Moulding shops that run nylon, PET and other moisture-sensitive resins need a dehumidifying dryer that feeds dry air to a separate drying hopper day and night. Wet resin gives splay and brittle parts, and if the dry air stops for half an hour, a whole hopper is lost. The hopper and its own heater already exist. Air comes back from it at up to 80 °C, with resin dust in it.

The dryer stands indoors beside the moulding machines, where people walk past it. Operators clean its filters every week. What is used up inside must be renewed on site, without lifting out vessels or taking down ducts. We expect to order 25 machines a year.

The plant offers cooling water at 4 bar through G1 ports and compressed air at 6 bar through a G1/4 port. Its hopper hoses fit 203 mm tube, and its roof exhaust fits 102 mm tube.

| Matter | Target or limit |
|---|---|
| Dry air | at least 2,300 m³/h |
| Dew point | −40 °C or lower |
| Pressure left for hopper and hoses | at least 4 kPa at that flow |
| Break in the dry air | 3 s at most, at any time |
| Size over everything | 1,350 wide, 3,000 long, 2,800 high (mm) |
| Mass, ready to run without water | 2,600 kg at most |
| Supply | 460 V, three phases, 60 Hz, 100 A at most |
| Weekly filter cleaning | no tools; no cover over 150 N to lift |
| Safety | nothing hot or moving within reach from the floor while it runs; opening a cover cuts heat and drive |

**Design reasoning**

**What "never stops" demands**

I size for 2,550 m³/h, a tenth over the target. In 203 mm tube with a 2 mm wall that is 0.708 m³/s ÷ 0.0311 m² = 22.8 m/s, fast but workable. The air must reach −40 °C dew point, so the way of drying decides everything else.

| Way of drying | Verdict |
|---|---|
| Cold coil | Frosts up far above −40 °C and must stop to thaw |
| One desiccant bed | Needs about 40 minutes of heating at a time; the limit is 3 s |
| Slowly turning desiccant rotor | Continuous, but rubbing seals across its face must part hot wet air from dry air all the time |
| Two fixed beds in turn | One dries while the other is regenerated; seals move only at changeover. Chosen |

**Two beds in 1,350 mm**

Each bed is 792 mm across and 400 mm deep: 197 litres, or 135 kg of 13X beads. Air crosses it at 0.708 ÷ 0.493 m² = 1.44 m/s.

Side by side, even the full 1,350 mm leaves each bed only about 510 mm across, after frame and lagging. The air would run at 3.5 m/s through about 960 mm of beads. More than twice the speed through more than twice the depth costs at least four times the pressure.

So the towers stand in line, 1,400 mm apart, in a frame 1,220 mm wide. The 520 mm between their jackets takes the valves. The heater lies under the far tower; the process blower, cooler and filter stand on a deck above.

Drying air goes down and regeneration air goes up. The stronger stream then presses the beads onto their support, and the outlet end of the bed meets the hottest, driest air.

The towers see up to 14 kPa. The 6 mm lid carries 1.24 × 0.014 × (397 ÷ 6)² = 76 MPa, even if its edge gives no stiffness; S235 yields at 235 MPa cold and about 160 MPa at 270 °C.

**Changing beds in under 3 seconds**

Separate shut-off valves would need eight, with eight drives that must agree. I use two four-way diverters, one above the other, each with a vane that swings 90°. A tie rod links them, so one cylinder moves both.

- The 40 mm cylinder pulls 633 N at 6 bar. On a 110 mm lever, 45° off square at each end, that gives 633 × 0.078 = 49 N m.
- Pressure acts alike on both wings of a vane, so it adds little torque.
- The stroke is 156 mm; at 100 mm/s it takes 1.6 s.
- Springs pass over centre and hold the vanes seated if the air supply fails.

The vane seals close flat on frames and do not rub. They are silicone in the upper valve and graphited glass fibre in the lower one, which meets the heater's air.

**Heating a bed, then cooling it**

Twelve 3.75 kW elements give 45 kW. At 480 m³/h (0.16 kg/s) that could raise the air by 45 ÷ (0.16 × 1.02) = 276 K. Control holds it at 270 °C, and a cut-out acts at 300 °C.

Two poppet valves then shut out room air and send air from the closed circuit through the hot bed to cool it. Each disc travels 96 mm. Even with both blowers' full pressure across it, 14 + 4.8 kPa, a 98 mm seat sees 142 N, against the cylinder's 633 N.

The heater shell grows about 3.5 mm (1,162 × 12 × 10⁻⁶ × 250), so one end is fixed and the other slides in a saddle. Fabric belts over 22 mm gaps join the diverters to towers, heater and blower, and take up growth and welding errors.

**Pressure and cooling for the main stream**

At 3,520 rpm a 560 mm wheel has a rim speed of 103 m/s. One stage gives roughly 0.55 × 1.2 × 103² = 7 kPa, so two run in series for 14 kPa.

A 35 kW water coil takes about 41 K out of 0.85 kg/s, and the blower puts up to 18 K back. Return air at 80 °C thus enters the bed near 57 °C, if the plant's water is cool enough; the buyer must still name its temperature and flow. A bed being cooled sends its heat to the coil too, and how much warmer the air then gets has to be worked out.

**Getting in**

Nineteen panels close the sides. Each hooks over a ledge and is lifted off by hand, so each has a coded interlock. Bolted panels would need a tool every week for as long as the filters lie behind them; once these have their own bay, lift-off panels only save time at service.

Each tower has two hatches of 290 × 190 mm. Its grids lie in strips 260 mm wide that pass through them, so beads are renewed in place. The elements draw out at the service end, and the coil lifts through a roof hatch.

**Pieces for 25 machines a year**

At this volume no press tool or mould pays. Parts are sawn, laser-cut, folded, rolled, turned and welded, which asks for flat blanks, square folds and plain cylinders.

| Pieces | Material | Process |
|---|---|---|
| Posts, rails, deck | S235 tube and channel | sawn, coped, welded; deck bolted |
| Panels, roof, cabinet | DC01 sheet, mostly 1.5–2 mm | laser, fold |
| Towers, valve bodies, heater and filter shells | S235, 3 mm | laser, roll, seam-weld |
| Ducts | S235 tube, 2 mm wall | sawn with mitres, or bent |
| Flanges | S235, 8 mm | laser, some tapped |
| Grids, vane plates, poppet discs | stainless 304 | laser |
| Vane shafts | stainless 420 | turned, milled, ground |
| Hot gaskets | mica sheet | laser |
| Gaskets under 180 °C | silicone | laser |
| Heater links, earth bar | copper | laser; sawn and drilled |

Bought in: blowers, cylinders, elements, coil, filters, beads, bushes, rod ends, belts, lagging, sensors and electrics.

**Order of building**

1. Weld the frame, floor, valve stand and cable trays; paint.
2. Fit the air panel, heater casing and regeneration blower.
3. Fill, close and lag the towers; lower them through the open roof.
4. Bolt the diverters to their stand; lap on the belts; add linkage, exhaust and bleed pipes.
5. Add the deck, process blower, cooler and filter.
6. Slide in the wired cabinet, then the elements.
7. Fit the roof, lower the coil, hang the door and then the panels.

**Check against the brief**

| Target | Verdict |
|---|---|
| 2,300 m³/h | To be tested; blower rated 2,550, less the air bled off to cool a bed, which is still to be calculated |
| −40 °C dew point | To be tested |
| 4 kPa left | To be tested; as modelled, the dryer should take about 9.2 of 14 kPa, leaving 4.8, and the filters' changeover valves and a dust filter after the beds will lower that; by how much must be settled before release |
| 3 s break | Missed during the weekly cleaning, since opening a panel stops both blowers. The intake filter and twin return filters, with a changeover valve at each end, need a bay walled off from heat and drive, with a door that has no interlock; its room has to be worked out. The return filters carry air at up to 80 °C, so their housings must be lagged, and the one taken off must cool before it is opened. Missed too while beads, elements, coil, seals or the dust filter are renewed; the buyer must say whether the hopper can be emptied first or fed by another dryer. At changeover to be tested; 1.6 s by calculation |
| Size | Met as modelled: 1,220 × 2,683 × 2,540 mm, over the isolator handle and roof ports, of 1,350 × 3,000 × 2,800 mm allowed; to be checked again with the filter bay and the dust filter |
| 2,600 kg | To be weighed; estimate 2,200 kg without the filter bay, the dust filter and the added guards |
| 100 A | Met: 81.7 A |
| Covers under 150 N | Met: the widest panel weighs about 107 N |
| Cleaning without tools | Met: the return filter has star knobs and a wing nut, and the small intake filter a clamp with a hand lever, where a screwed one would need a screwdriver every week |
| Safety | Met with the panels on. Opening one cuts heater, blowers, cylinder air and the small roof fan, whose feed passes through the guard relay; fed directly, it would run on behind its wire guards. But the vanes' springs can still finish a half-made swing: missed for these. A fixed mesh guard must close off the levers, tie rod, springs and cylinder rod; how it passes the ducts, probes and hoses there has to be worked out. A held setup key bridges the interlocks, with the heater off; this and the filter bay's door without interlock depart from the brief, and need the buyer's consent |
| Renewal in place | Met for beads, elements and coil; missed for the valves' seals, since pipes or ducts are bolted to the valve covers; they must join the valve bodies instead. That lengthens the poppet valves, whose removable seats then need a gasket of their own; whether all this fits between the ducts is still to be checked |
| G1, G1/4, 203 and 102 mm connections | Met |

Trade-offs, with what some still need:

- Belts and flanges are bare, and stay hot after a panel is opened. Perforated guards must stand clear of them; how warm these get has to be tested.
- There is no filter after the beds, so bead dust can reach the hopper. One must be added in the dry air line, and be renewable in place.
- The return filter's axis is 2.06 m up, so its cleaner needs a step. A movable platform with handrails must come with each dryer; its height has to follow from the place of the twin filters.
- The coil needs about 3.2 m of headroom to come out, and the elements about 1.2 m of free floor; I have yet to ask the buyer for both.
- The cooler's 3 mm walls must be tested at the blower's highest suction behind a choked filter, which can exceed the rated 14 kPa.

The model that follows still lacks the filter bay and its platform, the dust filter, the guards for linkage, belts and flanges, and the new joints at the valves, and I hold back its release until all are in.

design.py (build123d, millimetres) builds the pieces and their assembly, and ends with product, the parts list, where each made piece names the folder of its shop programs. Its other words: bodies: what moves as one, the first standing still; joins: how the copies of a body hold; joints: a tree, each at 0 in the pose drawn; stops: copies that meet at the end of a range; loops: pins that close a linkage; springs: their two ends; order: each copy with the way it comes from, and how far; show: about six seconds of the product at work; along: threaded on before the wire is fixed; yearly: how many are made in a year; spec: the ratings, loads, sizes and flows of such a product; drives: what moves each axis; harnesses: wires and cables with their ends, holds and runs, cut to length; tolerances: datums, sizes and fits that matter, by piece. Part 1 of 9:

FILE: design.py
"""Twin-bed desiccant dryer for plastic resin: 2,550 m3/h (1,500 cfm), 460 V, 65 kVA."""

import math

from build123d import *


X, Y, Z = Vector(1, 0, 0), Vector(0, 1, 0), Vector(0, 0, 1)
BOTH = (1, -1)

# Frame. The plain end faces -y, the service end +y.
WIDTH, LENGTH = 1220, 2640
POST_W, POST_D = 127, 76
RAIL_H, RAIL_D = 152, 76
TUBE_R = 10
TUBE_WALL = 5
RAIL_COPE = 6  # rail ends wrap the posts' corners, so that the seams grind flush
SILL_Z, TIER = 270, 1085
RAIL_TOPS = [SILL_Z + k * TIER for k in range(3)]
HEIGHT = RAIL_TOPS[2]
END_OPENING, SIDE_OPENING, OPENING_H = WIDTH - 2 * POST_W, LENGTH - 2 * POST_D, TIER - RAIL_H
INSIDE_W = WIDTH - 2 * RAIL_D
FOOT_W, FOOT_D, FOOT_T = 178, 152, 6
ANCHOR_D, ANCHOR_AT = 18, (27, 127)  # from the foot's outer corner
CAP_T = 3
GUSSET, GUSSET_T, GUSSET_RECESS = 20, 6, 10
CHANNEL_W, CHANNEL_H, CHANNEL_T = 76, 51, 6
FLOOR_Z, FLOOR_T = 195, 3
ROOF_T, ROOF_INSET = 2, 20
ROOF_STUD_X, ROOF_STUD_H = (341, 429), 14
VENT_SLOT, VENT_PITCH = (100, 8), (120, 20)
SLIP = 0.4  # play of a cut hole round what is welded into it
LUG_W, LUG_H, LUG_T, LUG_HOLE = 60, 46, 6, 22  # lifting lugs

# Lift-off panels
PANEL_RECESS, PANEL_GAP = 14, 2
PANEL_T, PANEL_D = 1.5, 25
PANEL_LIFT, PANEL_DROP = 36, (240, 680)  # up into the strip, and how far each tier is then lowered clear
STRIP_H, STRIP_RECESS = 50, 2
STRIP_T, STRIP_PLAY = 2, 2
SIDE_PANELS = 4
PANEL_PITCH = (SIDE_OPENING - PANEL_GAP) / SIDE_PANELS
SIDE_PANEL_W, END_PANEL_W = PANEL_PITCH - PANEL_GAP, END_OPENING - 2 * PANEL_GAP
PANEL_H = OPENING_H - STRIP_T - PANEL_LIFT
PANEL_SWING = round(math.degrees(math.atan2(PANEL_RECESS - STRIP_RECESS - STRIP_T, STRIP_H - STRIP_T)), 2)
LEDGE_T, LEDGE_H, LEDGE_BACK, HOOK_Z = 5, 25, 12, 14
SERVICE_LEDGE = 100  # two short ledges at the service end leave the way free for the heater's elements
PULL_W, PULL_H, PULL_Z = 92, 36, 296
PULL_CUT = (86.4, 30.4)
SIDE_PULL_PITCH, END_PULL_PITCH = 390, 506
INTERLOCK, INTERLOCK_AT, INTERLOCK_GAP = (36, 26, 13), (50, 43), 3  # one to each panel, so far from the joint of a pair and from the rail
INTERLOCK_SCREWS, INTERLOCK_SEAT, INTERLOCK_PLATE_T = [(s * 11, 0) for s in BOTH], 7, 3
END_INTERLOCK, INTERLOCK_LEAD, LEAD_BACK = -300, 8, 52  # an end panel's switch; a switch's two sockets from its middle, and the leads' line behind the frame's face
LEAD_MOUNTS = {"right": (1135, 850, 350, 0, -350, -850, -1110), "front": (380, 0), "left": (1110, 850, 350, 0, -350)}  # along the rails
M8_SOCKET, M12_SOCKET = (8, 7), (12, 12)  # IEC 61076-2-104 and -101: the thread and the length of a unit's socket

# Ducts: 8 inch process air, 4 inch regeneration air, 1.5 inch bleed air
DUCT_D, REGEN_D, BLEED_D, DUCT_T = 203, 102, 38, 2
DUCT_CHAMFER, REGEN_CHAMFER, BLEED_R = 70, 50, 115  # elbows of three gores, and bent tube
MITRE = 22.5
FLANGE_T, GASKET_T = 8, 2
DUCT_FLANGE = (260, 235, 6)  # rim, bolt circle, screws M8
REGEN_FLANGE = (156, 132, 4)
BLEED_FLANGE, BLEED_BOLTS = (96, 56), [(34, 0), (-34, 0)]
PORT_Z, STACK_Z = HEIGHT + 100, HEIGHT + 60
ROOF_PLAY, COLLAR_LIP = 3, 4  # a silicone collar guides each duct in the roof and lets it grow

# Towers
TOWER_X, VALVE_Y, TOWER_REACH = -80, -100, 700
TOWER_D, TOWER_T, TOWER_WOOL, JACKET_T = 800, 3, 38, 0.8
TOWER_BASE_D, TOWER_BASE_Z, TOWER_BASE_T, TOWER_H = 884, 650, 6, 952
TOWER_Z = TOWER_BASE_Z + TOWER_BASE_T
LID_T, PAD_T, PAD_HOLE = 6, 38, 60
TOWER_LAGGED_D, TOWER_LAGGED_H = TOWER_D + 2 * TOWER_WOOL, TOWER_H + LID_T + PAD_T
LID_LUG_R, LID_LUG_ANGLES, LUG_PAD_HOLE = 370, (30, 150, 270), 90
FLOOR_PAD_D, FLOOR_PAD_HOLE = 860, 124  # it goes over the feet, and hangs outside, under the base
PAD_STUD_L, PAD_STUD_HOLE, PAD_WASHER_T, PAD_STUDS = 50, 20, 1.5, [(i * 220, j * 180) for i in BOTH for j in BOTH]
LEG, LEG_X, LEG_Y, LEG_FOOT_T, LEG_FOOT_AT, LEG_BOLT = 51, 195, 330, 6, 20, 50
BAND_W, BAND_T, TOWER_BANDS = 19, 0.6, (25, 650, 977)
SUPPORT_Z, SUPPORT_T, SUPPORT_BAR, GRID_T, CLOTH_T, CLOTH_RIM = 915, 10, 50, 6, 1, 12
GRID_D, BED_LEDGE_W, BED_LEDGE_T, BED_LEDGES = 780, 25, 6, 3  # grids and support have 7 a side for the shell's roundness and for their growth
BED_D, BED_H = 792, 400
GRID_PITCH, GRID_BAR, VOID = 87, 15, 36
GRID_STRIP, GRID_GAP = 3 * GRID_PITCH, 1  # grids and screens lie in three strips, each of which passes a hatch
HANDLE_H, HANDLE_T = 45, 3
LID_PROBE, BED_PROBE_L = (-100, 120), 150
HATCH, HATCH_LEVELS = (290, 190), (1040, 1475)  # one over each grid, under and above the middle rail
HATCH_SIDES = {"near tower": 180, "far tower": 0}  # all face the left panels
NECK_T, NECK_END, NECK_LAP, HATCH_RIM, HATCH_COVER_T = 3, 412, 2, 28, 5
HATCH_PLATE, HATCH_FACE = [side + 2 * HATCH_RIM for side in HATCH], NECK_END + FLANGE_T + GASKET_T + HATCH_COVER_T
HATCH_SCREWS = [(x, s * 110) for x in (-160, -55, 55, 160) for s in BOTH] + [(s * 160, 0) for s in BOTH]
QUILT_T, QUILT_SIDE, QUILT_HEM = 25, 15, 8
QUILT = [side + 2 * QUILT_SIDE for side in HATCH_PLATE]
PROBE_BOSS_D, PROBE_BOSS_H, PROBE_HOLE = 25, 20, 10

# Four-way diverter valves and their linkage
LOWER_Z, VALVE_PITCH = 810, 670
UPPER_Z = LOWER_Z + VALVE_PITCH
VALVE_D, VALVE_T, VALVE_W, VALVE_PLATE_T, VALVE_FACE = 356, 3, 240, 6, 206
VALVE_FLANGE, VALVE_DOWEL, VALVE_WOOL = (404, 380, 8), 6, 20
BELT_L, BELT_GAP, BELT_CLAMP_AT, BELT_SQUEEZE = 70, 20, 22, 0.5  # a fabric belt at each port to a tower, the heater or the blower takes up growth and misalignment; its clamps squeeze it onto the tubes
VALVE_MATE = VALVE_FACE + BELT_GAP  # where the tubes of towers, heater and blower end
STAND_BOSS_D, STAND_BOSS_L, STAND_THREAD, STAND_BOLT = 20, 40, 22, (140, 85)  # stainless bosses keep the heat from the stand
STAND_X, STAND_TOP, STAND_BASE_T = TOWER_X - VALVE_W / 2 - VALVE_PLATE_T - STAND_BOSS_L - LEG / 2, 1590, 10
STAND_STAY_Z, STAND_STAY = 1280, (50, 6)
VALVE_TAP = 125  # probes and the bleed sit this far above or below the shaft
VANE_T, VANE_CORE_T, VANE_SEAL_T, VANE_SWING, VANE_SLOT_R = 3, 5, 6, 90, 3  # the plates are screwed hard onto the core, and squeeze the seal round it by a sixth
VANE_PACK, VANE_GRIP, VANE_ROOM = VANE_CORE_T + 2 * VANE_T, 15, 1  # the plates grip so much of the seal, which has room to spread
VANE_SEAT_W, VANE_SEAT_T, VANE_CLEAR, VANE_LIP = 12, 6, 5, 10  # the seal swings clear of the body, and its free lip bends to the seats
VANE_SCREWS = [(0, y) for y in (-67, 0, 67)]
VANE_BOLTS = [(s * 122, y) for s in BOTH for _, y in VANE_SCREWS[::2]]
SHAFT_D, SHAFT_PLAY, SHAFT_SQUARE, SHAFT_FLAT, SHAFT_SPOT = 25, 0.08, 17, 8.5, 12
SHAFT_NOSE, SHAFT_LEAD = 22, 3  # across the square's corners, and the cones that lead the shaft into its packings
BOSS_D, BOSS_H, BOSS_PILOT = 50, 25, 40
BUSH_D, BUSH_L, BUSH_RIM, BUSH_RIM_T = 32, 20, 39, 3.5
PACKING_BORE, PACKING_CORD, PACKING_ROOM = 24, 4.5, 6  # an O-ring behind the bush, squeezed by a fifth
BOSS_FLOOR, BOSS_BORE = BOSS_H + BUSH_RIM_T - BUSH_L - PACKING_ROOM, SHAFT_D + 1
BOSS_END = VALVE_W / 2 + VALVE_PLATE_T + BOSS_H
SHAFT_END = BOSS_END + BUSH_RIM_T + 0.5
LEVER_R, LEVER_T = 110, 12
SHAFT_TOP = SHAFT_END + LEVER_T - 0.5
PIN_D, PIN_COLLAR, EYE_W, EYE_REACH, EYE_GRIP = 12, 6, 16, 50, 18
PIN_PLAY, PIN_COLLAR_D, PIN_TAIL, PIN_RELIEF = 0.05, 18, LEVER_T - 2, (7.7, 3)
ROD_D, TIE_THREAD, STUD_D, STUD_L, END_THREAD = 12, 40, 10, 14, 18
EYE_POST = 27
THROW = LEVER_R * math.sin(math.radians(VANE_SWING / 2))
CRANK_Y, CRANK_Z = VALVE_Y + LEVER_R * math.cos(math.radians(VANE_SWING / 2)), LOWER_Z - THROW
TIE_X = TOWER_X + SHAFT_END + LEVER_T + PIN_COLLAR + EYE_W / 2
RAM_X = TIE_X + EYE_W
TIE_L = VALVE_PITCH - 2 * (EYE_REACH - EYE_GRIP)
TENSION_SPRING = (24, 3, 153)  # outside, wire and free length inside the hooks; 150 N on the seats give each vane 5.4 N m
SPRING_ARM, SPRING_ANCHOR, SPRING_Z = 70, 150, 193  # from the shaft to the lever's pin and to the cover's post, and the spring's plane
ANCHOR_BAR, ANCHOR_NECK, ANCHOR_HEAD = 16, (8, 5), 3  # pin and post: their bar, the groove for the hook, and the head
SPRING_EYE = Vector(SPRING_ARM, 0).rotate(Axis.Z, -VANE_SWING / 2)
SPRING_SPAN = (SPRING_EYE + X * SPRING_ANCHOR).length
SPRING_PIN, SPRING_POST = (SPRING_Z - SHAFT_END - LEVER_T, PIN_TAIL), (SPRING_Z - VALVE_W / 2 - VALVE_PLATE_T, VALVE_PLATE_T - 2)  # up to the groove, and the tail
OUTLET_Z, RISER_X, RISER_Z = 1110, -400, 1260
PITOT_Z, PITOT_SEAT, PITOT_L, PITOT_HEAD, PITOT_BARBS = 1605, 99, 200, 50, (8, 30)  # 600 Pa at full flow; the process air switch opens under 300
EXHAUST_Z, EXHAUST_X, STACK_Y = 1220, 420, -1000
STACK_WOOL, STACK_LAGGED, STACK_BANDS = 25, (1300, 2400), (1450, 2200)
WRAP_T, WRAP_SHORT = 10, 30  # glass mat, wired onto the exhaust ducts, the poppets and the bleed return; it ends so far short of a flange
SHELF_Y, SHELF_W, SHELF_H, SHELF_L, SHELF_T = -620, 50, 100, 186, 5  # the bracket under the exhaust duct
SHELF_Z = EXHAUST_Z - REGEN_D / 2 - SHELF_T
U_BOLT_D, U_BOLT_THREAD = 8, 30

# Dew point cell: dry air from the lower diverter cools in a thin tube, passes the sensor and leaves through a throttle
CELL_X, CELL_Y, CELL_W, CELL_T, CELL_ENDS = 535, 85, 50, 40, (-50, 30)  # its ends from the inlet
CELL_BORE, CELL_DEPTH, CELL_THREAD, CELL_SCREWS = 19, 56, 12, [(s * 17.5, -22) for s in BOTH]
CELL_BRACKET_H, CELL_BRACKET_T = 40, 5
SAMPLE_D, SAMPLE_WALL, SAMPLE_R, FERRULE_SEAT = 8, 1, 24, 10  # the tube ends this far from the seat of its fitting

# ISO 15552 air cylinders of 40 bore
CYL_E, CYL_BODY, CYL_CAP, CYL_SPIGOT, CYL_SHOULDER, CYL_THREAD = 54, 105, 33, 35, 30, 24
CYL_SCREWS = [(i * 19, j * 19) for i in BOTH for j in BOTH]
CYL_SLOT, REED_L, REED_H, REED_AT = (5.2, 3), 29, 5, 20  # sensor slots, and the switches from each cap
CYL_RESERVE = 2  # stroke in hand, so that the seats end the travel
RAM_STROKE, POPPET_STROKE, CLEVIS_REACH, LOCK_NUT_H = 160, 100, 25, 6
RAM_Z = CRANK_Z - EYE_REACH - LOCK_NUT_H - CYL_SHOULDER - CYL_RESERVE
PIVOT_Z = RAM_Z - CYL_BODY - RAM_STROKE - CLEVIS_REACH
RAM_BOLT, RAM_BASE_T = TOWER_X + LEG_X + LEG_BOLT - RAM_X, 8
ELBOW_Z, ELBOW_REACH, TUBE_IN = 14, 25, 16  # swivel elbows: the tube's axis above the seat, its mouth, and how far it goes in
G14, G12, G1 = 13.16, 20.96, 33.25  # pipe threads, major diameter
G14_CORE, DRILL_POINT = 11.8, 118

# Poppet valves, measured from the common port toward the cylinder
POPPET_D, POPPET_T, POPPET_ENDS, POPPET_FACE = 152, 3, (-80, 125), 130
POPPET_FLANGE = (200, 176, 4)
SEAT_Z, SEAT_T, NOZZLE_Z, BLEED_Z = 56, 6, -135, 92
ROOM_SEAT_D = 134  # it comes out with the cover, and has 6 a side in the rolled body
DISC_D, DISC_T, DISC_SEAL_T = 124, 10, 3
POPPET_TRAVEL = 2 * SEAT_Z - DISC_T - 2 * DISC_SEAL_T
POPPET_HEAD_Z = POPPET_ENDS[1] + GASKET_T + FLANGE_T
KEEPER_D, KEEPER_T, SPACER_D = 86, 2.5, 60  # a keeper on a spacer squeezes each seal by a sixth
STEM_D, STEM_PLAY, STEM_LEAD, TOMMY_D, TOMMY_Z = 16, 0.1, 3, 5, 15
GLAND_D, GLAND_H, GLAND_PILOT, GLAND_FLOOR = 36, 22, 30, 4
STEM_BUSH, STEM_PACKING = (22, 16, 28, 3), (15, 3.55)  # outside, length, rim and its thickness; the O-ring's bore and cord
STANDOFF_L, STANDOFF_FLATS, STANDOFF_STUD, STANDOFF_RELIEF, STANDOFF_THREAD = 163, 13, 15, (4.7, 3), 14  # four pillars keep the cylinder and its rod out of the heat
POPPET_CYL_Z, STEM_Z = POPPET_HEAD_Z + STANDOFF_L, SEAT_Z - DISC_SEAL_T + 2 * KEEPER_T
STEM_L, STEM_TAIL = POPPET_CYL_Z - CYL_SHOULDER - CYL_RESERVE - STEM_Z, DISC_T + 4 * KEEPER_T + STUD_L

# Regeneration heater, lying along y under the far tower
HEATER_Z, HEATER_Y, HEATER_L = 430, -190, 1162  # high enough for the elements to draw out over the sill
HEATER_D, HEATER_T, HEATER_WOOL, HEATER_LAGGED = 254, 3, 30, 1080
HEATER_PAD_D, HEATER_PAD_T, HEATER_PAD_HOLE = 316, 25, 40  # on the end wall, between it and the regeneration motor
HEATER_FLANGE = (310, 284, 8)
HEATER_INLET_Y, HEATER_BANDS, SADDLE_PLAY = 720, (250, 800), 3
HEATER_WALL_W, HEATER_BOLT_X = 320, 140
BRACKET_T, BRACKET_FOOT, BRACKET_BOLT = 3, 45, 25  # folded feet of heater, cooler, filter and air panel
ELEMENTS, ELEMENT_D, ELEMENT_L, ELEMENT_R = 12, 12, 1050, (62, 104)
FIN_D, FIN_PITCH, FINNED = 26, 5, (200, 1020)  # from the plate; 4.1 m2 in all, 1.1 W/cm2
ELEMENT_PLATE_T, BUS_Z, BUS_T, TERMINAL_STUD_L, HOOD_H = 6, 32, 2, 12, 130
BAFFLES, BAFFLE_CUT = [320 + 150 * k for k in range(5)], 31  # their windows lie below and above in turn, so that the air crosses the fins
HOOD_GLAND, HOOD_EARTH, PILLAR_D = (0, 70), (-10, -24), 16
LIMIT_HEAD = (60, 105)  # of the limit thermostat, from its seat; the neck keeps the switch cool
LIMIT_L, LIMIT_RISE = 120, 88  # its stem ends in the mouth of the outlet
HEATER_SLING = 130  # two holes in each wall, this far beside and above the axis

# Blowers: wheel, its blades' width, the middle of each stage, scroll radius at the outlet, its fall in a quarter turn, width, neck, outlet face, inlet face
PROCESS_FAN = dict(wheel=560, blade=36, stages=(60, -22), r=385, fall=24, width=210, neck=300, face=356, inlet=165, duct=DUCT_D)
REGEN_FAN = dict(wheel=450, blade=20, stages=(0,), r=270, fall=10, width=108, neck=225, face=280, inlet=94, duct=REGEN_D)
PROCESS_MOTOR = dict(axis=160, d=314, length=500, shaft=42, feet=(254, 210), first=108, box=-1, cable=13.4, stud=5)  # IEC 160M
REGEN_MOTOR = dict(axis=90, d=176, length=260, shaft=24, feet=(140, 100), first=56, box=1, cable=8, stud=4)  # IEC 90S
MOTOR_LID_T, MOTOR_BOX_WALL, MOTOR_STUD_L = 3, 4, 10
FAN_WALL, MOTOR_GAP, FAN_BASE_T, STAGE_DRUM, RETURN_VANES = 3, 10, 8, 620, 30
BLOWER_X = TOWER_X + PROCESS_FAN["r"] - PROCESS_FAN["width"] / 2
BLOWER_Z = UPPER_Z + VALVE_MATE + PROCESS_FAN["face"]
BLOWER_BOLT_X = 175
REGEN_X, REGEN_Y, REGEN_SLOPE = 360, -325, 8  # the scroll is turned, so that the motor stays under the tower
ORIFICE_Y, ORIFICE_D, ORIFICE_T = 480, 80, 3  # 630 Pa at 480 m3/h; the flow switch across it opens under 400
REGEN_DROP = Vector(0, 0, REGEN_FAN["width"] / 2 - REGEN_FAN["r"]).rotate(Axis.X, REGEN_SLOPE)  # from the shaft to the outlet's axis
REGEN_HEADING = Y.rotate(Axis.X, REGEN_SLOPE)
REGEN_RUN = (ORIFICE_Y - REGEN_Y - REGEN_DROP.Y) / REGEN_HEADING.Y
REGEN_Z = HEATER_Z - REGEN_DROP.Z - REGEN_RUN * REGEN_HEADING.Z
REGEN_BOLTS = [(s * 84, z) for s in BOTH for z in (-90, -210)]
SLEEVE_L, SLEEVE_T, SLEEVE_GAP, CLAMP_AT = 80, 3, 10, 25
REGEN_TAP, REGEN_TAP_R = 40, 48  # the pressure taps lie this far before and behind the orifice plate

# Upper deck, cooler and return filter
DECK_Z, STANCHION_Z, STANCHION_CAP_T = 1716, 1215, 10
STANCHION_X = (INSIDE_W - LEG) / 2
BLOWER_BEAMS, FILTER_BEAMS = (-560, -280), (100, 990)
COOLER_X, COOLER_Y, COOLER_Z = -5, 275, 1790
COOLER_W, COOLER_D, COOLER_H, COOLER_T = 650, 290, 530, 3
COOLER_RIM, COOLER_RIM_T, COOLER_LID_T, COOLER_STUB = 26, 6, 3, 55
COOLER_BOLT_Y, FILTER_BOLT_Y = 105, 150
COOLER_SCREWS = [(x, s * (COOLER_D + COOLER_RIM) / 2) for x in (-330, -110, 110, 330) for s in BOTH] + [(s * (COOLER_W + COOLER_RIM) / 2, 0) for s in BOTH]
STRINGER_X = COOLER_W / 2 - BRACKET_T + BRACKET_BOLT
COIL_ROWS, COIL_FINS, HEADER_X, COIL_SCREWS = (25, -25), 31, 275, [(x, s * 40) for x in (-300, 238, 306) for s in BOTH]
COIL_D, COIL_PLATE, COIL_PLAY, COIL_STRIP = 100, (120, 8), 4, (20, 6)  # the coil hangs from the lid, clear of floor and ends; foam strips close the ends
COIL_TOP = COOLER_H - COOLER_T + COOLER_RIM_T
BLEED_RETURN, BLEED_RISER_X, BLEED_LEG_Z = (380, 1900), 520, 900  # its port in the cooler, its riser, and the level leg above the pipe's foot
DRAIN_AT = (COOLER_Y - 75, COOLER_Z + COOLER_T + PROBE_HOLE / 2 + 1)
COCK_L, COCK_AF, COCK_BORE, COCK_BALL, COCK_STEM = 42, 20, 8, 11.2, 5  # the drain cock, G1/4: length, hexagons, bore, ball and stem
COCK_DEEP, COCK_MALE, COCK_H, COCK_REACH = 9, 9, 27, 24  # its female and male thread, and the height and length of its handle
COOLER_LUGS, FILTER_LUGS = (-200, 170), (-220, 390)
FILTER_Y, FILTER_D, FILTER_T, FILTER_ENDS = 780, 460, 3, (-340, 470)
FILTER_FLANGE = (516, 490, 6)
FILTER_OUT_X, FILTER_IN_X, TUBE_SHEET_X, FILTER_PLATE_T = 2 * COOLER_X - BLOWER_X, 200, -80, 4
FILTER_TAP, DIRTY_TAP = (80, 0), (35, -20)  # in the back, on the clean side; and round and along the shell, before the cartridge
CARTRIDGE_D, CARTRIDGE_BORE, CARTRIDGE_L, FILTER_ROD_L, FILTER_THREAD = 324, 204, 480, 525, 50

# Control cabinet in the upper opening of the service end, as its operator sees it
CAB_W, CAB_H, CAB_D, CAB_T = 960, 926, 240, 2
CAB_Y, CAB_Z = 1060, RAIL_TOPS[1] + OPENING_H / 2
CAB_MOUTH, CAB_RIM_T = (830, 800), 6
CAB_ANGLE, CAB_ANGLE_L, CAB_BOLT_Y, CAB_BOLT_Z = 76, 700, 300, 135
CAB_SHIM, CAB_SHIM_T = 50, 4  # the cabinet slides in with this gap a side, which is then packed at each screw
DOOR_W, DOOR_H, DOOR_D, DOOR_GAP = 876, 850, 19, 2
STIFFENER, STIFFENER_WALL, STIFFENER_R = 15, 1.5, 3  # square tube round the inside of the door
DOOR_FOAM = 6  # free; the latches squeeze it to 4
DOOR_Z = CAB_D + DOOR_GAP + DOOR_D
HINGE_D, HINGE_Y = 14, 300
HINGE_X, HINGE_Z = -(DOOR_W + HINGE_D) / 2, CAB_D + HINGE_D / 2
DOOR_SWING, STAY_L, STAY_W, STAY_T, STAY_PLAY = 105, 360, 20, 5, 0.5  # the door stay: a link from the door whose other end runs in a slotted rail
STAY_PIVOT, STAY_RAIL_Y, STAY_SLOT_Z = (250, -8), -392, 205  # its pivot from the hinge, the rail's top, and its slot
STAY_PIN, STAY_PIN_L = 8, STAY_T + 2 * STAY_PLAY
LATCHES = [(385, 280), (385, -280)]
LATCH_GRIP, CAM_T = DOOR_Z - CAB_D + CAB_RIM_T, 4
SCREEN_AT, SCREEN_CUT = (-40, -150), (260, 202)
STOP_AT, KEY_AT, START_AT, LAMP_AT, ISOLATOR_AT = (180, -320), (180, -230), (180, -170), (180, -110), (300, 20)
FAN_AT, FAN_OUT_AT, FAN_CUT, FAN_BEZEL = (-295, -270), (230, 290), 177, 204
DEVICE_HOLE, DEVICE_NOTCH, GLAND_HOLE = 22.4, (3.2, 24.1), 40.4
MOUNT_W, MOUNT_H, MOUNT_T, MOUNT_BOSS, MOUNT_BOSS_D = 810, 780, 3, 20, 20
MOUNT_BOLTS = [(i * 385, j * 370) for i in BOTH for j in BOTH]
DIN_X, DIN_L, DIN_ROWS, WIREWAY_ROWS, DIN_SCREW = -80, 560, (230, 0, -230), (340, 120, -120), 270
WIREWAY_W, WIREWAY_H, WIREWAY_T, WIREWAY_PITCH, WIREWAY_SLOT, END_CLAMP_W = 40, 60, 2, 20, 13, 6
UPRIGHT_L, UPRIGHT_X = 2 * WIREWAY_ROWS[0] + WIREWAY_W, [DIN_X + s * (DIN_L + WIREWAY_W) / 2 for s in BOTH]
DIN_H, LOW, MID, HIGH = 7.5, 14, 32, 48  # top hat rail 35 x 7.5, and the three levels at which wires enter the devices on it
RAIL_DEVICES = [  # from the top rail down: each device's tag, piece and place; the heavy ones stand in columns, so that their links are short and straight
    [("Q2", "Heater breaker", 158), ("F1", "Heater fuses", 56), ("Q3", "Process motor breaker", -20), ("Q4", "Regen motor breaker", -66), ("F2", "Control breaker", -112),
     ("F3", "Control breaker", -150), ("G1", "Power supply", -202), ("X4", "Fuse terminal row", -264), ("X5", "Door terminal row", -328)],
    [("X0", "Distribution block", 158), ("K2", "Heater contactor", 46), ("K3", "Motor contactor", -20), ("K4", "Motor contactor", -66), ("K5", "Phase monitor", -102),
     ("K6", "Safety relay", -138), ("K7", "Safety relay", -168), ("A1", "Controller", -270)],
    [("K1", "Line contactor", 158), ("V1", "Heater relay", 36), ("X1", "Terminal row", -92), ("X2", "Signal terminal row", -182), ("A2", "Analogue module", -280), ("X3", "Safety terminal row", -339)]]
DEVICE_X = {tag: x for devices in RAIL_DEVICES for tag, _, x in devices}
WIREWAY_GAPS = [(150, 63), (50, 103)]  # where fingers are broken out for the heavy links, and how wide
CONTACT_BLOCK, CONTACT_LEVELS = 14, (-28, -35, -42)  # the square contact block behind a door device, and its pairs of clamps
SCREEN_PORTS, SCREEN_PORT_Z, FAN_CLAMPS = {"network": -40, "supply": 20}, -25, (40, -40)  # in the top of the screen's body, and of the fan's
BREAKER_SCREWS = [(0, 45), (0, -45)]
TRANSFORMER_AT, TRANSFORMER_SCREWS = (320, -230), [(i * 45, j * 55) for i in BOTH for j in BOTH]
EARTH_AT, EARTH_BAR, EARTH_SCREWS, SUPPLY_EARTH = (370, 200), (20, 284, 10), [(0, s * 130) for s in BOTH], (0, 90)
EARTH_LUGS = {"door": "Earth lug 6", "power supply": "Small earth lug", "24 V": "Small earth lug", "cabinet": "Earth lug", "process motor": "Earth lug 6", "frame": "Earth lug",
              "regen motor": "Small earth lug", "heater": "Earth lug 25", "120 V": "Small earth lug"}  # each of the size of its wire
EARTH_WAYS = {job: (0, 60 - WIREWAY_PITCH * k) for k, job in enumerate(EARTH_LUGS)}  # a tapped hole for each lug
OUTWARD_EARTHS = ("cabinet", "frame", "heater")  # their lugs point to the side wall, the others to the duct
DOOR_EARTH, BODY_EARTH, FRAME_EARTH = (-200, 150), (EARTH_AT[1] + EARTH_WAYS["cabinet"][1], 120), (-440, 1235)  # studs on the door, the side wall and the end rail
PALM_T = 2
LUG_SIZES = {"Small earth lug": (16, 4, 6, 2.3), "Earth lug 6": (18, 5.6, 8, 3.6), "Earth lug": (20, 7, 11, 4.5),  # reach, tube, barrel and bore
             "Earth lug 25": (25, 10, 13, 7.5), "Phase lug": (25, 10, 13, 7.5), "Supply earth lug": (34, 12, 15, 7.8)}
STUD_FLANGE = (14, 2)  # of a weld stud: the bare seat of an earth lug
WIRE_D = {0.75: 2.3, 1.5: 3, 2.5: 3.7, 6: 4.8, 10: 6.1, 25: 8.9, 35: 10.1}  # over the insulation, by the section in mm2
SUPPLY_CABLE, HEATER_CABLE, FAN_LEAD, SIGNAL_BUNDLE = 27.5, 24.4, 8, 11
HOSE_D, LEAD_D, INTERLOCK_D, LIMIT_D, SCREENED_D, ISLAND_D, HOPPER_D, NETWORK_D = 8, 4, 4.8, 5, 4.6, 5.6, 5.1, 6  # outside, of hoses and signal cables
GLAND_THREADS = {40: (46, 5), 25: (30, 4), 20: (24, 3)}  # EN 62444, pitch 1.5: the hexagon of gland and locknut, and the locknut's height
GLANDS = {"Cable gland": (40, SUPPLY_CABLE), "Heater gland": (40, HEATER_CABLE), "Motor gland": (25, PROCESS_MOTOR["cable"]), "Signal gland": (25, SIGNAL_BUNDLE),
          "Small gland": (20, FAN_LEAD), "Hopper gland": (20, HOPPER_D + SCREENED_D), "Earth gland": (20, WIRE_D[10])}  # thread, and what the seal closes on
GLAND_NUTS = {40: "Gland nut", 25: "Motor gland nut", 20: "Small gland nut"}
TOP_GLANDS = {"supply": ("Cable gland", (300, 100)), "hopper": ("Hopper gland", (-250, 70)), "fan": ("Small gland", (-320, 70))}  # across and out of the cabinet
BOTTOM_GLANDS = {"heater": ("Heater gland", (278, 90)), "signal": ("Signal gland", (335, 90)), "frame": ("Earth gland", (-FRAME_EARTH[0], 110)),
                 "process motor": ("Motor gland", (DEVICE_X["X1"] + 20, 57)), "regen motor": ("Small gland", (DEVICE_X["X1"] - 20, 57))}
SMALL_GLAND_HOLE, ENTRY_AT, ENTRY_CUT, ENTRY_PITCH = 20.4, (-300, 90), (112, 36), (10, 16)
PLATE_TIES, PLATE_TIE_Y = (260, 60, -100), -372  # slots under the devices, for the cables from the air panel
WALL_MOUNTS = {"frame": (44, (-230, 40)), "heater": (85, (-230, 0))}  # two earth wires on the side wall: out of the cabinet, and the heights
LOOM_X, CEILING_BRIDGE_Z = UPRIGHT_X[1], 115  # the door loom hangs from the cabinet's ceiling, beside the hinge
DOOR_BRIDGE_Y, LOOM_Y, LOOM_MOUNTS, LOOM_DROP_X, LOOM_DROP_MOUNTS = 100, 40, (-290, -165, 40), 125, (-70, -200)  # its holds on the door

# Air service panel
AIR_X, AIR_Y, AIR_W, AIR_H, AIR_BOLT = -385, 1120, 250, 1100, 90
AIR_TAB, AIR_TAB_T, AIR_TAB_BOLT = (88, 40), 5, (77, 1075)  # it steadies the panel's top on the middle rail
REGULATOR_AT, REGULATOR_SCREWS, REGULATOR_HALF = (43, 665), [(s * 42, s * 32) for s in BOTH], 47
ISLAND_HALF, ISLAND_PITCH, ISLAND_SCREWS = 53, 26, [(s * 61, 22) for s in BOTH]
ISLAND_AT = (REGULATOR_AT[0] - REGULATOR_HALF + ISLAND_HALF, 425)
SWITCHES_AT = {"regen pressure": (-93, 255), "process pressure": (-28, 255), "filter pressure": (40, 885)}
SWITCH_SCREWS, SWITCH_BARB, HOSE_HOLE = [(0, s * 40) for s in BOTH], 14, (30, 37)
SWITCH_SOCKET, ISLAND_SOCKET = (18, 35, 25), (-ISLAND_HALF - M12_SOCKET[1], 84, 75)  # the mouths of their sockets
AIR_LEAD_X, AIR_LEAD_TIES = BOTTOM_GLANDS["signal"][1][0] + AIR_X, (1040, 850, 640, 410)  # the cables to the island and the switches
AIR_TIES = {"cylinders": (ISLAND_AT[0] + ISLAND_PITCH / 2, 215), "regen pressure": (SWITCHES_AT["regen pressure"][0], 105), "filter pressure": (SWITCHES_AT["filter pressure"][0], 1040)}  # of hoses
SUPPLY_MOUNTS, SUPPLY_HOSE_Y = (2200, 1810, 1420), 1126  # the supply hose on the cabinet's side wall
FILTER_HOSES_Z = (BLOWER_Z, BLOWER_Z + polar(FILTER_D / 2 - FILTER_T + PROBE_BOSS_H + ELBOW_Z, DIRTY_TAP[0])[1])
FILTER_HOSE_X, FILTER_BRIDGES, DIRTY_MOUNT_X = AIR_X - SWITCHES_AT["filter pressure"][0], (1400, 1600, 1800, 1990), -270  # the filter's hoses on the cabinet's back wall

# Trays, ties and clips for cables and hoses
TRAY_X, TRAY_W, TRAY_H, TRAY_T, TRAY_BOLT = 438, 76, 30, 2, 25
TRAY_SPAN = FILTER_BEAMS[1] - BLOWER_BEAMS[0]
DECK_TRAY_BOLTS = [(TRAY_BOLT, TRAY_BOLT + y) for y in (0, TRAY_SPAN)]
FLOOR_TRAY_W, FLOOR_TRAY_Y, CROSS_TRAY_AT, SHORT_TRAY_L, TRUNK_Z = 120, (280, 1060), (-190, 1162), 300, 1380
DROP_Z, DROP_L, SIDE_TRAY_Y = 230, 1020, 170  # upright trays at the service end and beside the valves
LANE, TIE_SLOT = 19, (4, 10)  # a tray has three lanes, and each tie passes two slots beside its lane
MOTOR_LANE, SIGNAL_LANE, HOSE_LANE = TRAY_X - LANE, TRAY_X + LANE, TRAY_X - 3 * LANE  # power and signals lie apart
DROP_TIES, DECK_TIES = (1120, 930, 620, 310), (910, 800, 600, 230, -110, -450)  # heights, and places along y
TIE_T, TIE_W, BRIDGE, BRIDGE_FOOT, SADDLE_REACH = 1.3, 4.8, (8, 20, 6), 19, 22  # a bridge is welded on by its foot; a saddle has a screw, so far along its line
CLIP_W, CLIP_RISE, CLIP_REACH, CLIP_T, MOUNT_RISE = 12, 2.3, 8.5, 1.6, 5  # from the line's skin: the seat and the screw of a P-clip, the seat of a tie mount
DRAIN_OUTLET = (492, 95)
DUCT_PROBES = ("heater outlet", "dry air", "bed exhaust", "blower outlet")
PROBES = ("near tower", "far tower", *DUCT_PROBES)
CYLINDERS, CYLINDER_ENDS = ("inlet poppet", "changeover", "exhaust poppet"), ("front", "rear")
REEDS = [f"{job} {end}" for job in CYLINDERS for end in CYLINDER_ENDS]
ENTRY_ROWS = [{**dict.fromkeys(range(4), 0), **dict.fromkeys(PROBES, SCREENED_D)},
              {"upper guards": INTERLOCK_D, "lower guards": INTERLOCK_D, "dew point": SCREENED_D, "limit": LIMIT_D, **dict.fromkeys(REEDS, LEAD_D)}]  # the first four grommets stay closed
ENTRY_HOLES = {name: ((k - 4.5) * ENTRY_PITCH[0], (j - 0.5) * ENTRY_PITCH[1], d) for j, cables in enumerate(ENTRY_ROWS) for k, (name, d) in enumerate(cables.items()) if d}

# Tie saddles on the floor: the place of each, and the turn of its line from y; their screws and those of the clips miss the floor channels
AIR_LANE_Y, TAP_LANE_Y, TAP_LANE_X, PROCESS_HOSE_X = CROSS_TRAY_AT[1] + 18, CROSS_TRAY_AT[1] - 18, 270, AIR_X - SWITCHES_AT["process pressure"][0] - SWITCH_BARB
FLOOR_SADDLES = {"cylinder hoses": [(-330, AIR_LANE_Y, 90), (200, AIR_LANE_Y, 90), (HOSE_LANE, 250, 0), (290, 60, 90)],
                 "orifice hoses": [(-225, TAP_LANE_Y, 90), (170, TAP_LANE_Y, 90), (TAP_LANE_X, 900, 0), (TAP_LANE_X, 620, 0)],
                 "pitot hoses": [(PROCESS_HOSE_X, y, 0) for y in (910, 580, 250)], "sensors": [(SIGNAL_LANE, y, 0) for y in (250, 50)]}
POST_BRIDGES = {"post hoses": (10, (380, 700, 1020, 1340)), "post probes": (-10, (1520, 1260, 1010, 770))}  # on the valve stand: from the post's middle, and the heights
DRAIN_BRIDGES, BEAM_BRIDGES, BACK_BRIDGES = (1600, 1350), (310, 190), (TRUNK_Z - 11, 1735)  # on a stanchion, on a blower beam, and at the ends of the cabinet's tray
RAIL_BRIDGE_X, RAIL_BRIDGE_Z = 290, 1285  # on the middle rails

# P-clips: the size, the middle of the line, and the side on which the screw stands
REGEN_CABLE_Y, LIMIT_Y = -185, -530
RAM_HOSE_MOUNT, RAM_LEAD_MOUNT = (14, -190), -145  # across and along the changeover cylinder
FLOOR_CLIPS = {"regen motor": [(8, (MOTOR_LANE, 225), 180), (8, (MOTOR_LANE, -90), 180), (8, (310, REGEN_CABLE_Y), 90)], "changeover leads": [(8, (270, CRANK_Y - 30), 270)],
               "limit": [(5, (SIGNAL_LANE, -275), 0), *[(5, (x, LIMIT_Y), 90) for x in (340, 30)], (5, (TOWER_X, -380), 0)]}
SUPPLY_LANE = CAB_W / 2 + MOUNT_RISE + HOSE_D / 2 + AIR_X
AIR_CLIPS = {"heater cable": [(25, (BOTTOM_GLANDS["heater"][1][0] + AIR_X, y), 0) for y in (1005, 785, 565)], "supply hose": [(8, (SUPPLY_LANE, y), 180) for y in (1030, 860)]}
BEAM_CLIPS, BEAM_CLIP_Z = (330, 100, -130), -33  # screws in the flange of a deck beam, below its top
CLIPPED_BEAMS = {"near probe": (BLOWER_BEAMS[0], 5), "lower probes": (FILTER_BEAMS[0], 10)}
STRINGER_CLIP = (5, (COOLER_X + STRINGER_X, VALVE_Y + TOWER_REACH - LID_PROBE[1]), 90)  # for the far bed's probe
AIR_INLET = (AIR_X - SUPPLY_LANE, SUPPLY_HOSE_Y)

# What is bolted to the floor and the roof
ROOF_DUCTS = [("Duct collar", DUCT_D, (RISER_X, VALVE_Y)), ("Duct collar", DUCT_D, (FILTER_IN_X, FILTER_Y)), ("Stack collar", REGEN_D, (EXHAUST_X, STACK_Y))]
TOWER_BOLTS = [(TOWER_X + i * (LEG_X + LEG_BOLT), VALVE_Y + t * TOWER_REACH + j * LEG_Y) for t in BOTH for j in BOTH for i in BOTH]
RAM_BOLTS = [(RAM_X + s * RAM_BOLT, CRANK_Y) for s in BOTH]
HEATER_BOLTS = [(TOWER_X + s * HEATER_BOLT_X, HEATER_Y + y) for s in BOTH for y in (BRACKET_BOLT - BRACKET_T, HEATER_LAGGED + BRACKET_T - BRACKET_BOLT)]
REGEN_FLOOR_BOLTS = [(REGEN_X + z, REGEN_Y + x) for x, z in REGEN_BOLTS]
AIR_BOLTS = [(AIR_X + s * AIR_BOLT, AIR_Y - BRACKET_BOLT) for s in BOTH]
FLOOR_CHANNELS = sorted({y for _, y in TOWER_BOLTS} | {CRANK_Y, REGEN_Y})
ROOF_SCREW_Y = (-1140, -570, 0, 570, 1140)
ROOF_HATCH, ROOF_HATCH_LAP = (730, 370), 30  # over the cooler's lid
RIB, RIB_T, RIB_L, RIB_SCREWS = 30, 4, 1040, (-360, -120, 120, 360)  # angles under the roof, along the hatch and beside the fan
ROOF_HATCH_SCREWS = [(x, s * (ROOF_HATCH[1] + RIB) / 2) for x in RIB_SCREWS for s in BOTH]
ROOF_FAN_AT, ROOF_FAN, ROOF_FAN_D, ROOF_FAN_H, ROOF_FAN_HUB = (280, -450), 280, 260, 80, 100  # over the process motor; it keeps the housing within 10 K of the room
ROOF_FAN_SCREWS, FAN_LEAD_Z, FAN_LEAD_MOUNTS = [(i * 120, j * 120) for i in BOTH for j in BOTH], HEIGHT - 60, (1000, 550, 100, -350)
ROOF_GLAND, HOPPER_SOCKET = [(-x, CAB_Y + y) for job in ("supply", "hopper") for x, y in [TOP_GLANDS[job][1]]]

HEX = {5: (8, 3.5, 4.7), 6: (10, 4, 5.2), 8: (13, 5.3, 6.8), 10: (16, 6.4, 8.4), 12: (18, 7.5, 10.8), 16: (24, 10, 14.8)}  # flats, head, nut
PITCH = {5: 0.8, 6: 1, 8: 1.25, 10: 1.5, 12: 1.75, G14: 1.337, G12: 1.814}
ROD_PITCH, TAP_ROOM = 1.25, 4  # M12x1.25 of the piston rods; pitches of core hole under a blind thread
CLEAR = {4: 4.5, 5: 5.5, 6: 6.6, 8: 9, 10: 11, 12: 13.5}
CUT = Mode.SUBTRACT


# Features


def block(x0, x1, y0, y1, z0, z1, mode=Mode.ADD):
    with Locations(((x0 + x1) / 2, (y0 + y1) / 2, (z0 + z1) / 2)):
        Box(abs(x1 - x0), abs(y1 - y0), abs(z1 - z0), mode=mode)


def boss(d, z0, z1, points=((0, 0),), mode=Mode.ADD):
    with Locations(*[(x, y, (z0 + z1) / 2) for x, y in points]):
        Cylinder(d / 2, abs(z1 - z0), mode=mode)

def bore(d, z0, z1, points=((0, 0),)):
    boss(d, z0, z1, points, CUT)


def blind_thread(d, pitch, depth):
    """Tapped downward from z = 0."""
    bore(d, -depth, 0)
    bore(d - pitch, -depth - TAP_ROOM * pitch, 0)


def drill_point(d):
    return d / 2 / math.tan(math.radians(DRILL_POINT / 2))


def holes(d, points=((0, 0),)):
    with Locations(*points):
        Circle(d / 2, mode=CUT)


def vents(centre, columns, rows):
    with Locations(centre), GridLocations(*VENT_PITCH, columns, rows):
        SlotOverall(*VENT_SLOT, mode=CUT)


def polar(r, angle):
    return r * math.cos(math.radians(angle)), r * math.sin(math.radians(angle))


def bolt_circle(flange):
    return [polar(flange[1] / 2, (k + 0.5) * 360 / flange[2]) for k in range(flange[2])]


def shifted(centre, points):
    return [(centre[0] + x, centre[1] + y) for x, y in points]


def clip_screws(*tables):
    return [shifted(middle, [polar(size / 2 + CLIP_REACH, side)])[0] for table in tables for size, middle, side in table]


def saddle_screws():
    return [shifted((x, y), [polar(SADDLE_REACH, turn - 90)])[0] for places in FLOOR_SADDLES.values() for x, y, turn in places]


def tie_slots(points, count=2, turn=0):
    """Slots side by side at each point, for ties round lines along y, or turned so far."""
    with Locations(*[Pos(*p) * Rot(0, 0, turn) for p in points]), GridLocations(LANE, 0, count, 1):
        SlotOverall(*TIE_SLOT[::-1], rotation=90)


def at(x=0, y=0, z=0, up=Z, right=None):
    """A place whose z axis points along up, and whose x axis along right."""
    return Location(Plane((x, y, z), x_dir=(Y if abs(up.X) > 0.9 else X) if right is None else right, z_dir=up))


def hexagon(flats, z0, z1):
    with BuildPart() as prism:
        with BuildSketch(Plane.XY.offset(z0)):
            RegularPolygon(flats / 2, 6, major_radius=False)
        extrude(amount=z1 - z0)
    return prism.part


def disc(d, t, hole=0, *drilled):
    """A round plate on z = 0; drilled: pairs of a diameter and its places."""
    with BuildPart() as plate:
        with BuildSketch():
            Circle(d / 2)
            if hole:
                holes(hole)
            for size, points in drilled:
                holes(size, points)
        extrude(amount=t)
    return plate.part


def flat(w, h, t, *drilled, r=3, window=None):
    """An oblong plate on z = 0."""
    with BuildPart() as plate:
        with BuildSketch():
            RectangleRounded(w, h, r)
            if window:
                RectangleRounded(*window, 2, mode=CUT)
            for size, points in drilled:
                holes(size, points)
        extrude(amount=t)
    return plate.part


def threaded_rod(length, *ends):
    """Round bar on z = 0; its threaded ends (0 the lower, -1 the upper) are chamfered."""
    with BuildPart() as rod:
        boss(ROD_D, 0, length)
        for end in ends:
            chamfer(rod.edges().group_by(Axis.Z)[end], 1)
    return rod.part


def flange(sizes, hole, t=FLANGE_T, screw=CLEAR[8], drilled=()):
    return disc(sizes[0], t, hole, (screw, bolt_circle(sizes)), *drilled)


def oval_flange(hole, t=FLANGE_T, screw=CLEAR[8]):
    with BuildPart() as plate:
        with BuildSketch():
            SlotOverall(*BLEED_FLANGE)
            holes(hole)
            holes(screw, BLEED_BOLTS)
        extrude(amount=t)
    return plate.part


def box_tube(w, h, z0, z1, wall=TUBE_WALL, r=TUBE_R):
    with BuildPart() as tube:
        with BuildSketch(Plane.XY.offset(z0)):
            RectangleRounded(w, h, r)
            RectangleRounded(w - 2 * wall, h - 2 * wall, r - wall, mode=CUT)
        extrude(amount=z1 - z0)
    return tube.part


def channel(length, *drilled):
    """A steel channel along x, the back of its web on z = 0; drilled: pairs of a diameter and places along it."""
    with BuildPart() as bar:
        block(-length / 2, length / 2, -CHANNEL_W / 2, CHANNEL_W / 2, -CHANNEL_H, 0)
        block(-length / 2, length / 2, CHANNEL_T - CHANNEL_W / 2, CHANNEL_W / 2 - CHANNEL_T, -CHANNEL_H, -CHANNEL_T, CUT)
        for d, places in drilled:
            bore(d, -CHANNEL_T, 0, [(x, 0) for x in places])
    return bar.part


def folded(points, t):
    """The section of a sheet folded square at each inner point, inside radius t. The points follow its outside, turning left."""
    corners = [Vector(*p) for p in points]
    normals = [Z.cross((b - a).normalized()) * t for a, b in zip(corners, corners[1:])]
    inner = [p + n + m for p, n, m in zip(corners, [Vector(), *normals], [*normals, Vector()])]
    with BuildSketch() as section:
        Polygon(*corners, *inner[::-1], align=None)
        for bends, radius in ((corners[1:-1], 2 * t), (inner[1:-1], t)):
            fillet([v for v in section.vertices() if any((Vector(v) - p).length < 0.01 for p in bends)], radius)
    return section.sketch


def rolled_shell(d, t, z0, z1, ports, seam=0, windows=()):
    """A shell along z, rolled from a blank that has its ports: (angle, height, diameter), and its windows: (angle, height, width and height)."""
    with BuildPart() as mandrel:
        with Locations(Rot(0, 0, seam)):
            boss(d - 2 * t, z0, z1)
    skin = mandrel.faces().filter_by(GeomType.CYLINDER)[0]
    for angle, z, size in ports:
        skin -= Solid.make_cylinder(size / 2, d, Plane((0, 0, z), z_dir=(*polar(1, angle), 0)))
    for angle, z, (w, h) in windows:
        skin -= Solid.make_box(d, w, h, Plane((0, -w / 2, z - h / 2))).rotate(Axis.Z, angle)
    with BuildPart() as shell:
        add(Solid.thicken(skin.faces()[0], t))
    return shell.part


def saddle_stub(d, shell_d, end, mitre=0):
    """A rolled branch along z that sits on a shell lying along x; its end is square, or mitred for a turn toward +x."""
    with BuildPart() as mandrel:
        boss(d - 2 * DUCT_T, 0, end + d)
        Cylinder(shell_d / 2, 2 * d, rotation=(0, 90, 0), mode=CUT)
        for edge in (d - 2 * DUCT_T, d) if mitre else (d,):  # the inner corner of the cut edge meets the mitre on the long side, the outer one on the short side
            split(bisect_by=Plane((0, 0, end), z_dir=(math.tan(math.radians(mitre)) * edge / (d - 2 * DUCT_T), 0, 1)), keep=Keep.BOTTOM)
    skin = next(f for f in mandrel.faces() if abs(f.normal_at().Z) < 0.01)
    with BuildPart() as stub:
        add(Solid.thicken(skin, DUCT_T))
    return stub.part


def duct(d, length, start=0, end=0):
    """Sawn tube along z; mitred ends leave the +x side short."""
    with BuildPart() as tube:
        boss(d, -d, length + d)
        bore(d - 2 * DUCT_T, -d, length + d)
        split(bisect_by=Plane((0, 0, 0), z_dir=Z.rotate(Axis.Y, -start)), keep=Keep.TOP)
        split(bisect_by=Plane((0, 0, length), z_dir=Z.rotate(Axis.Y, end)), keep=Keep.BOTTOM)
    return tube.part


def footed_wall(w, h, bolt):
    """Sheet that stands on y = 0 with its outer face on z = 0; its foot is folded toward +z."""
    with BuildPart() as wall:
        extrude(Plane.ZY * folded([(0, h), (0, 0), (BRACKET_FOOT, 0)], BRACKET_T), w / 2, both=True)
        with Locations(at(0, 0, BRACKET_BOLT, Y)):
            bore(CLEAR[10], 0, BRACKET_T, [(s * bolt, 0) for s in BOTH])
    return wall.part


def bent_tube(points, d=BLEED_D, wall=DUCT_T, radius=BLEED_R):
    with BuildPart() as tube:
        with BuildLine() as path:
            FilletPolyline(*points, radius=radius)
        with BuildSketch(Plane(points[0], z_dir=Vector(points[1]) - Vector(points[0]))):
            Circle(d / 2)
            holes(d - 2 * wall)
        sweep(path=path.line)
    return tube.part


# Frame and skin


def rail(span, tapped=(), screw=8):
    """A frame rail along x, its top on z = 0, coped to the posts at both ends."""
    with BuildPart() as bar:
        with Locations(at(0, 0, -RAIL_H / 2, X)):
            add(box_tube(RAIL_D, RAIL_H, -span / 2 - RAIL_COPE, span / 2 + RAIL_COPE))
        across = POST_W if span == SIDE_OPENING else POST_D
        with BuildSketch():
            with Locations(*[(s * (span + POST_D) / 2, (across - RAIL_D) / 2) for s in BOTH]):
                RectangleRounded(POST_D, across, TUBE_R)
        extrude(amount=-RAIL_H, mode=CUT)
        if tapped:
            bore(screw, -TUBE_WALL, 0, [(x, 0) for x in tapped])
    return bar.part


def make_post():
    return box_tube(POST_W, POST_D, 0, HEIGHT - FOOT_T - CAP_T)


def make_side_rail():
    return rail(SIDE_OPENING)


def make_top_side_rail():
    return rail(SIDE_OPENING, ROOF_SCREW_Y)


def make_end_rail():
    return rail(END_OPENING)


def make_top_end_rail():
    return rail(END_OPENING, ROOF_STUD_X, 6)


def make_foot_plate():
    return flat(FOOT_W, FOOT_D, FOOT_T, (ANCHOR_D, [(FOOT_W / 2 - ANCHOR_AT[0], FOOT_D / 2 - ANCHOR_AT[1])]), r=TUBE_R)


def make_post_cap():
    return flat(POST_W, POST_D, CAP_T, r=TUBE_R)


def make_leg_gusset():
    with BuildPart() as gusset:
        with BuildSketch():
            Polygon((0, 0), (GUSSET, 0), (GUSSET, 2), (2, GUSSET), (0, GUSSET), align=None)
        extrude(amount=GUSSET_T / 2, both=True)
    return gusset.part


def make_floor_channel():
    return channel(INSIDE_W, (CLEAR[12], {x for x, _ in TOWER_BOLTS + RAM_BOLTS}))


def make_floor_sheet():
    with BuildPart() as sheet:
        with BuildSketch():
            RectangleRounded(INSIDE_W - 2, SIDE_OPENING - 2, 5)
            holes(CLEAR[12], TOWER_BOLTS + RAM_BOLTS)
            holes(CLEAR[8], HEATER_BOLTS + REGEN_FLOOR_BOLTS + AIR_BOLTS)
            holes(5, clip_screws(*FLOOR_CLIPS.values()) + saddle_screws())
            holes(DEVICE_HOLE, [DRAIN_OUTLET])
            vents((0, VALVE_Y - TOWER_REACH), 7, 12)  # room air for regeneration and for the roof fan
        extrude(amount=FLOOR_T)
    return sheet.part


def make_roof_sheet():
    with BuildPart() as sheet:
        with BuildSketch():
            Rectangle(WIDTH - 2 * ROOF_INSET, LENGTH - 2 * ROOF_INSET)
            with GridLocations(WIDTH, LENGTH, 2, 2):
                RectangleRounded(2 * POST_W + 8, 2 * POST_D + 8, 5, mode=CUT)
            holes(CLEAR[10], [(s * (WIDTH - RAIL_D) / 2, y) for s in BOTH for y in ROOF_SCREW_Y])
            holes(CLEAR[6], [(x, (RAIL_D - LENGTH) / 2) for x in ROOF_STUD_X])
            for _, d, centre in ROOF_DUCTS:
                holes(d + 2 * ROOF_PLAY, [centre])
            holes(GLAND_HOLE, [ROOF_GLAND])
            holes(SMALL_GLAND_HOLE, [HOPPER_SOCKET])
            holes(DEVICE_HOLE, [AIR_INLET])
            with Locations((COOLER_X, COOLER_Y)):
                RectangleRounded(*ROOF_HATCH, 10, mode=CUT)
            holes(CLEAR[8], shifted((COOLER_X, COOLER_Y), ROOF_HATCH_SCREWS))
            holes(ROOF_FAN_D, [ROOF_FAN_AT])
            holes(CLEAR[6], shifted(ROOF_FAN_AT, ROOF_FAN_SCREWS))
        extrude(amount=ROOF_T)
    return sheet.part


def make_roof_hatch():
    with BuildPart() as cover:
        with BuildSketch():
            RectangleRounded(*[side + 2 * ROOF_HATCH_LAP for side in ROOF_HATCH], 10)
            holes(8, ROOF_HATCH_SCREWS)
            with Locations((HEADER_X, 0)):
                SlotCenterToCenter(COIL_ROWS[0] - COIL_ROWS[1], 48, rotation=90, mode=CUT)
        extrude(amount=ROOF_T)
    return cover.part


def make_roof_rib():
    """An angle along x; the back of its tapped leg lies on z = 0."""
    with BuildPart() as angle:
        block(-RIB_L / 2, RIB_L / 2, 0, RIB, 0, RIB)
        block(-RIB_L / 2, RIB_L / 2, RIB_T, RIB, RIB_T, RIB, CUT)
        bore(6, 0, RIB_T, [(x, RIB / 2) for x in RIB_SCREWS])
    return angle.part


def retaining_strip(opening):
    """A channel along x that hangs from z = 0, its face on y = 0; the panels' tops slide up into it."""
    depth, half = PANEL_RECESS - STRIP_RECESS + PANEL_D + STRIP_PLAY + STRIP_T, opening / 2 - PANEL_GAP
    with BuildPart() as strip:
        block(-half, half, 0, depth, -STRIP_H, 0)
        block(-half, half, STRIP_T, depth - STRIP_T, -STRIP_H, -STRIP_T, CUT)
    return strip.part


def make_side_strip():
    return retaining_strip(SIDE_OPENING)


def make_end_strip():
    return retaining_strip(END_OPENING)
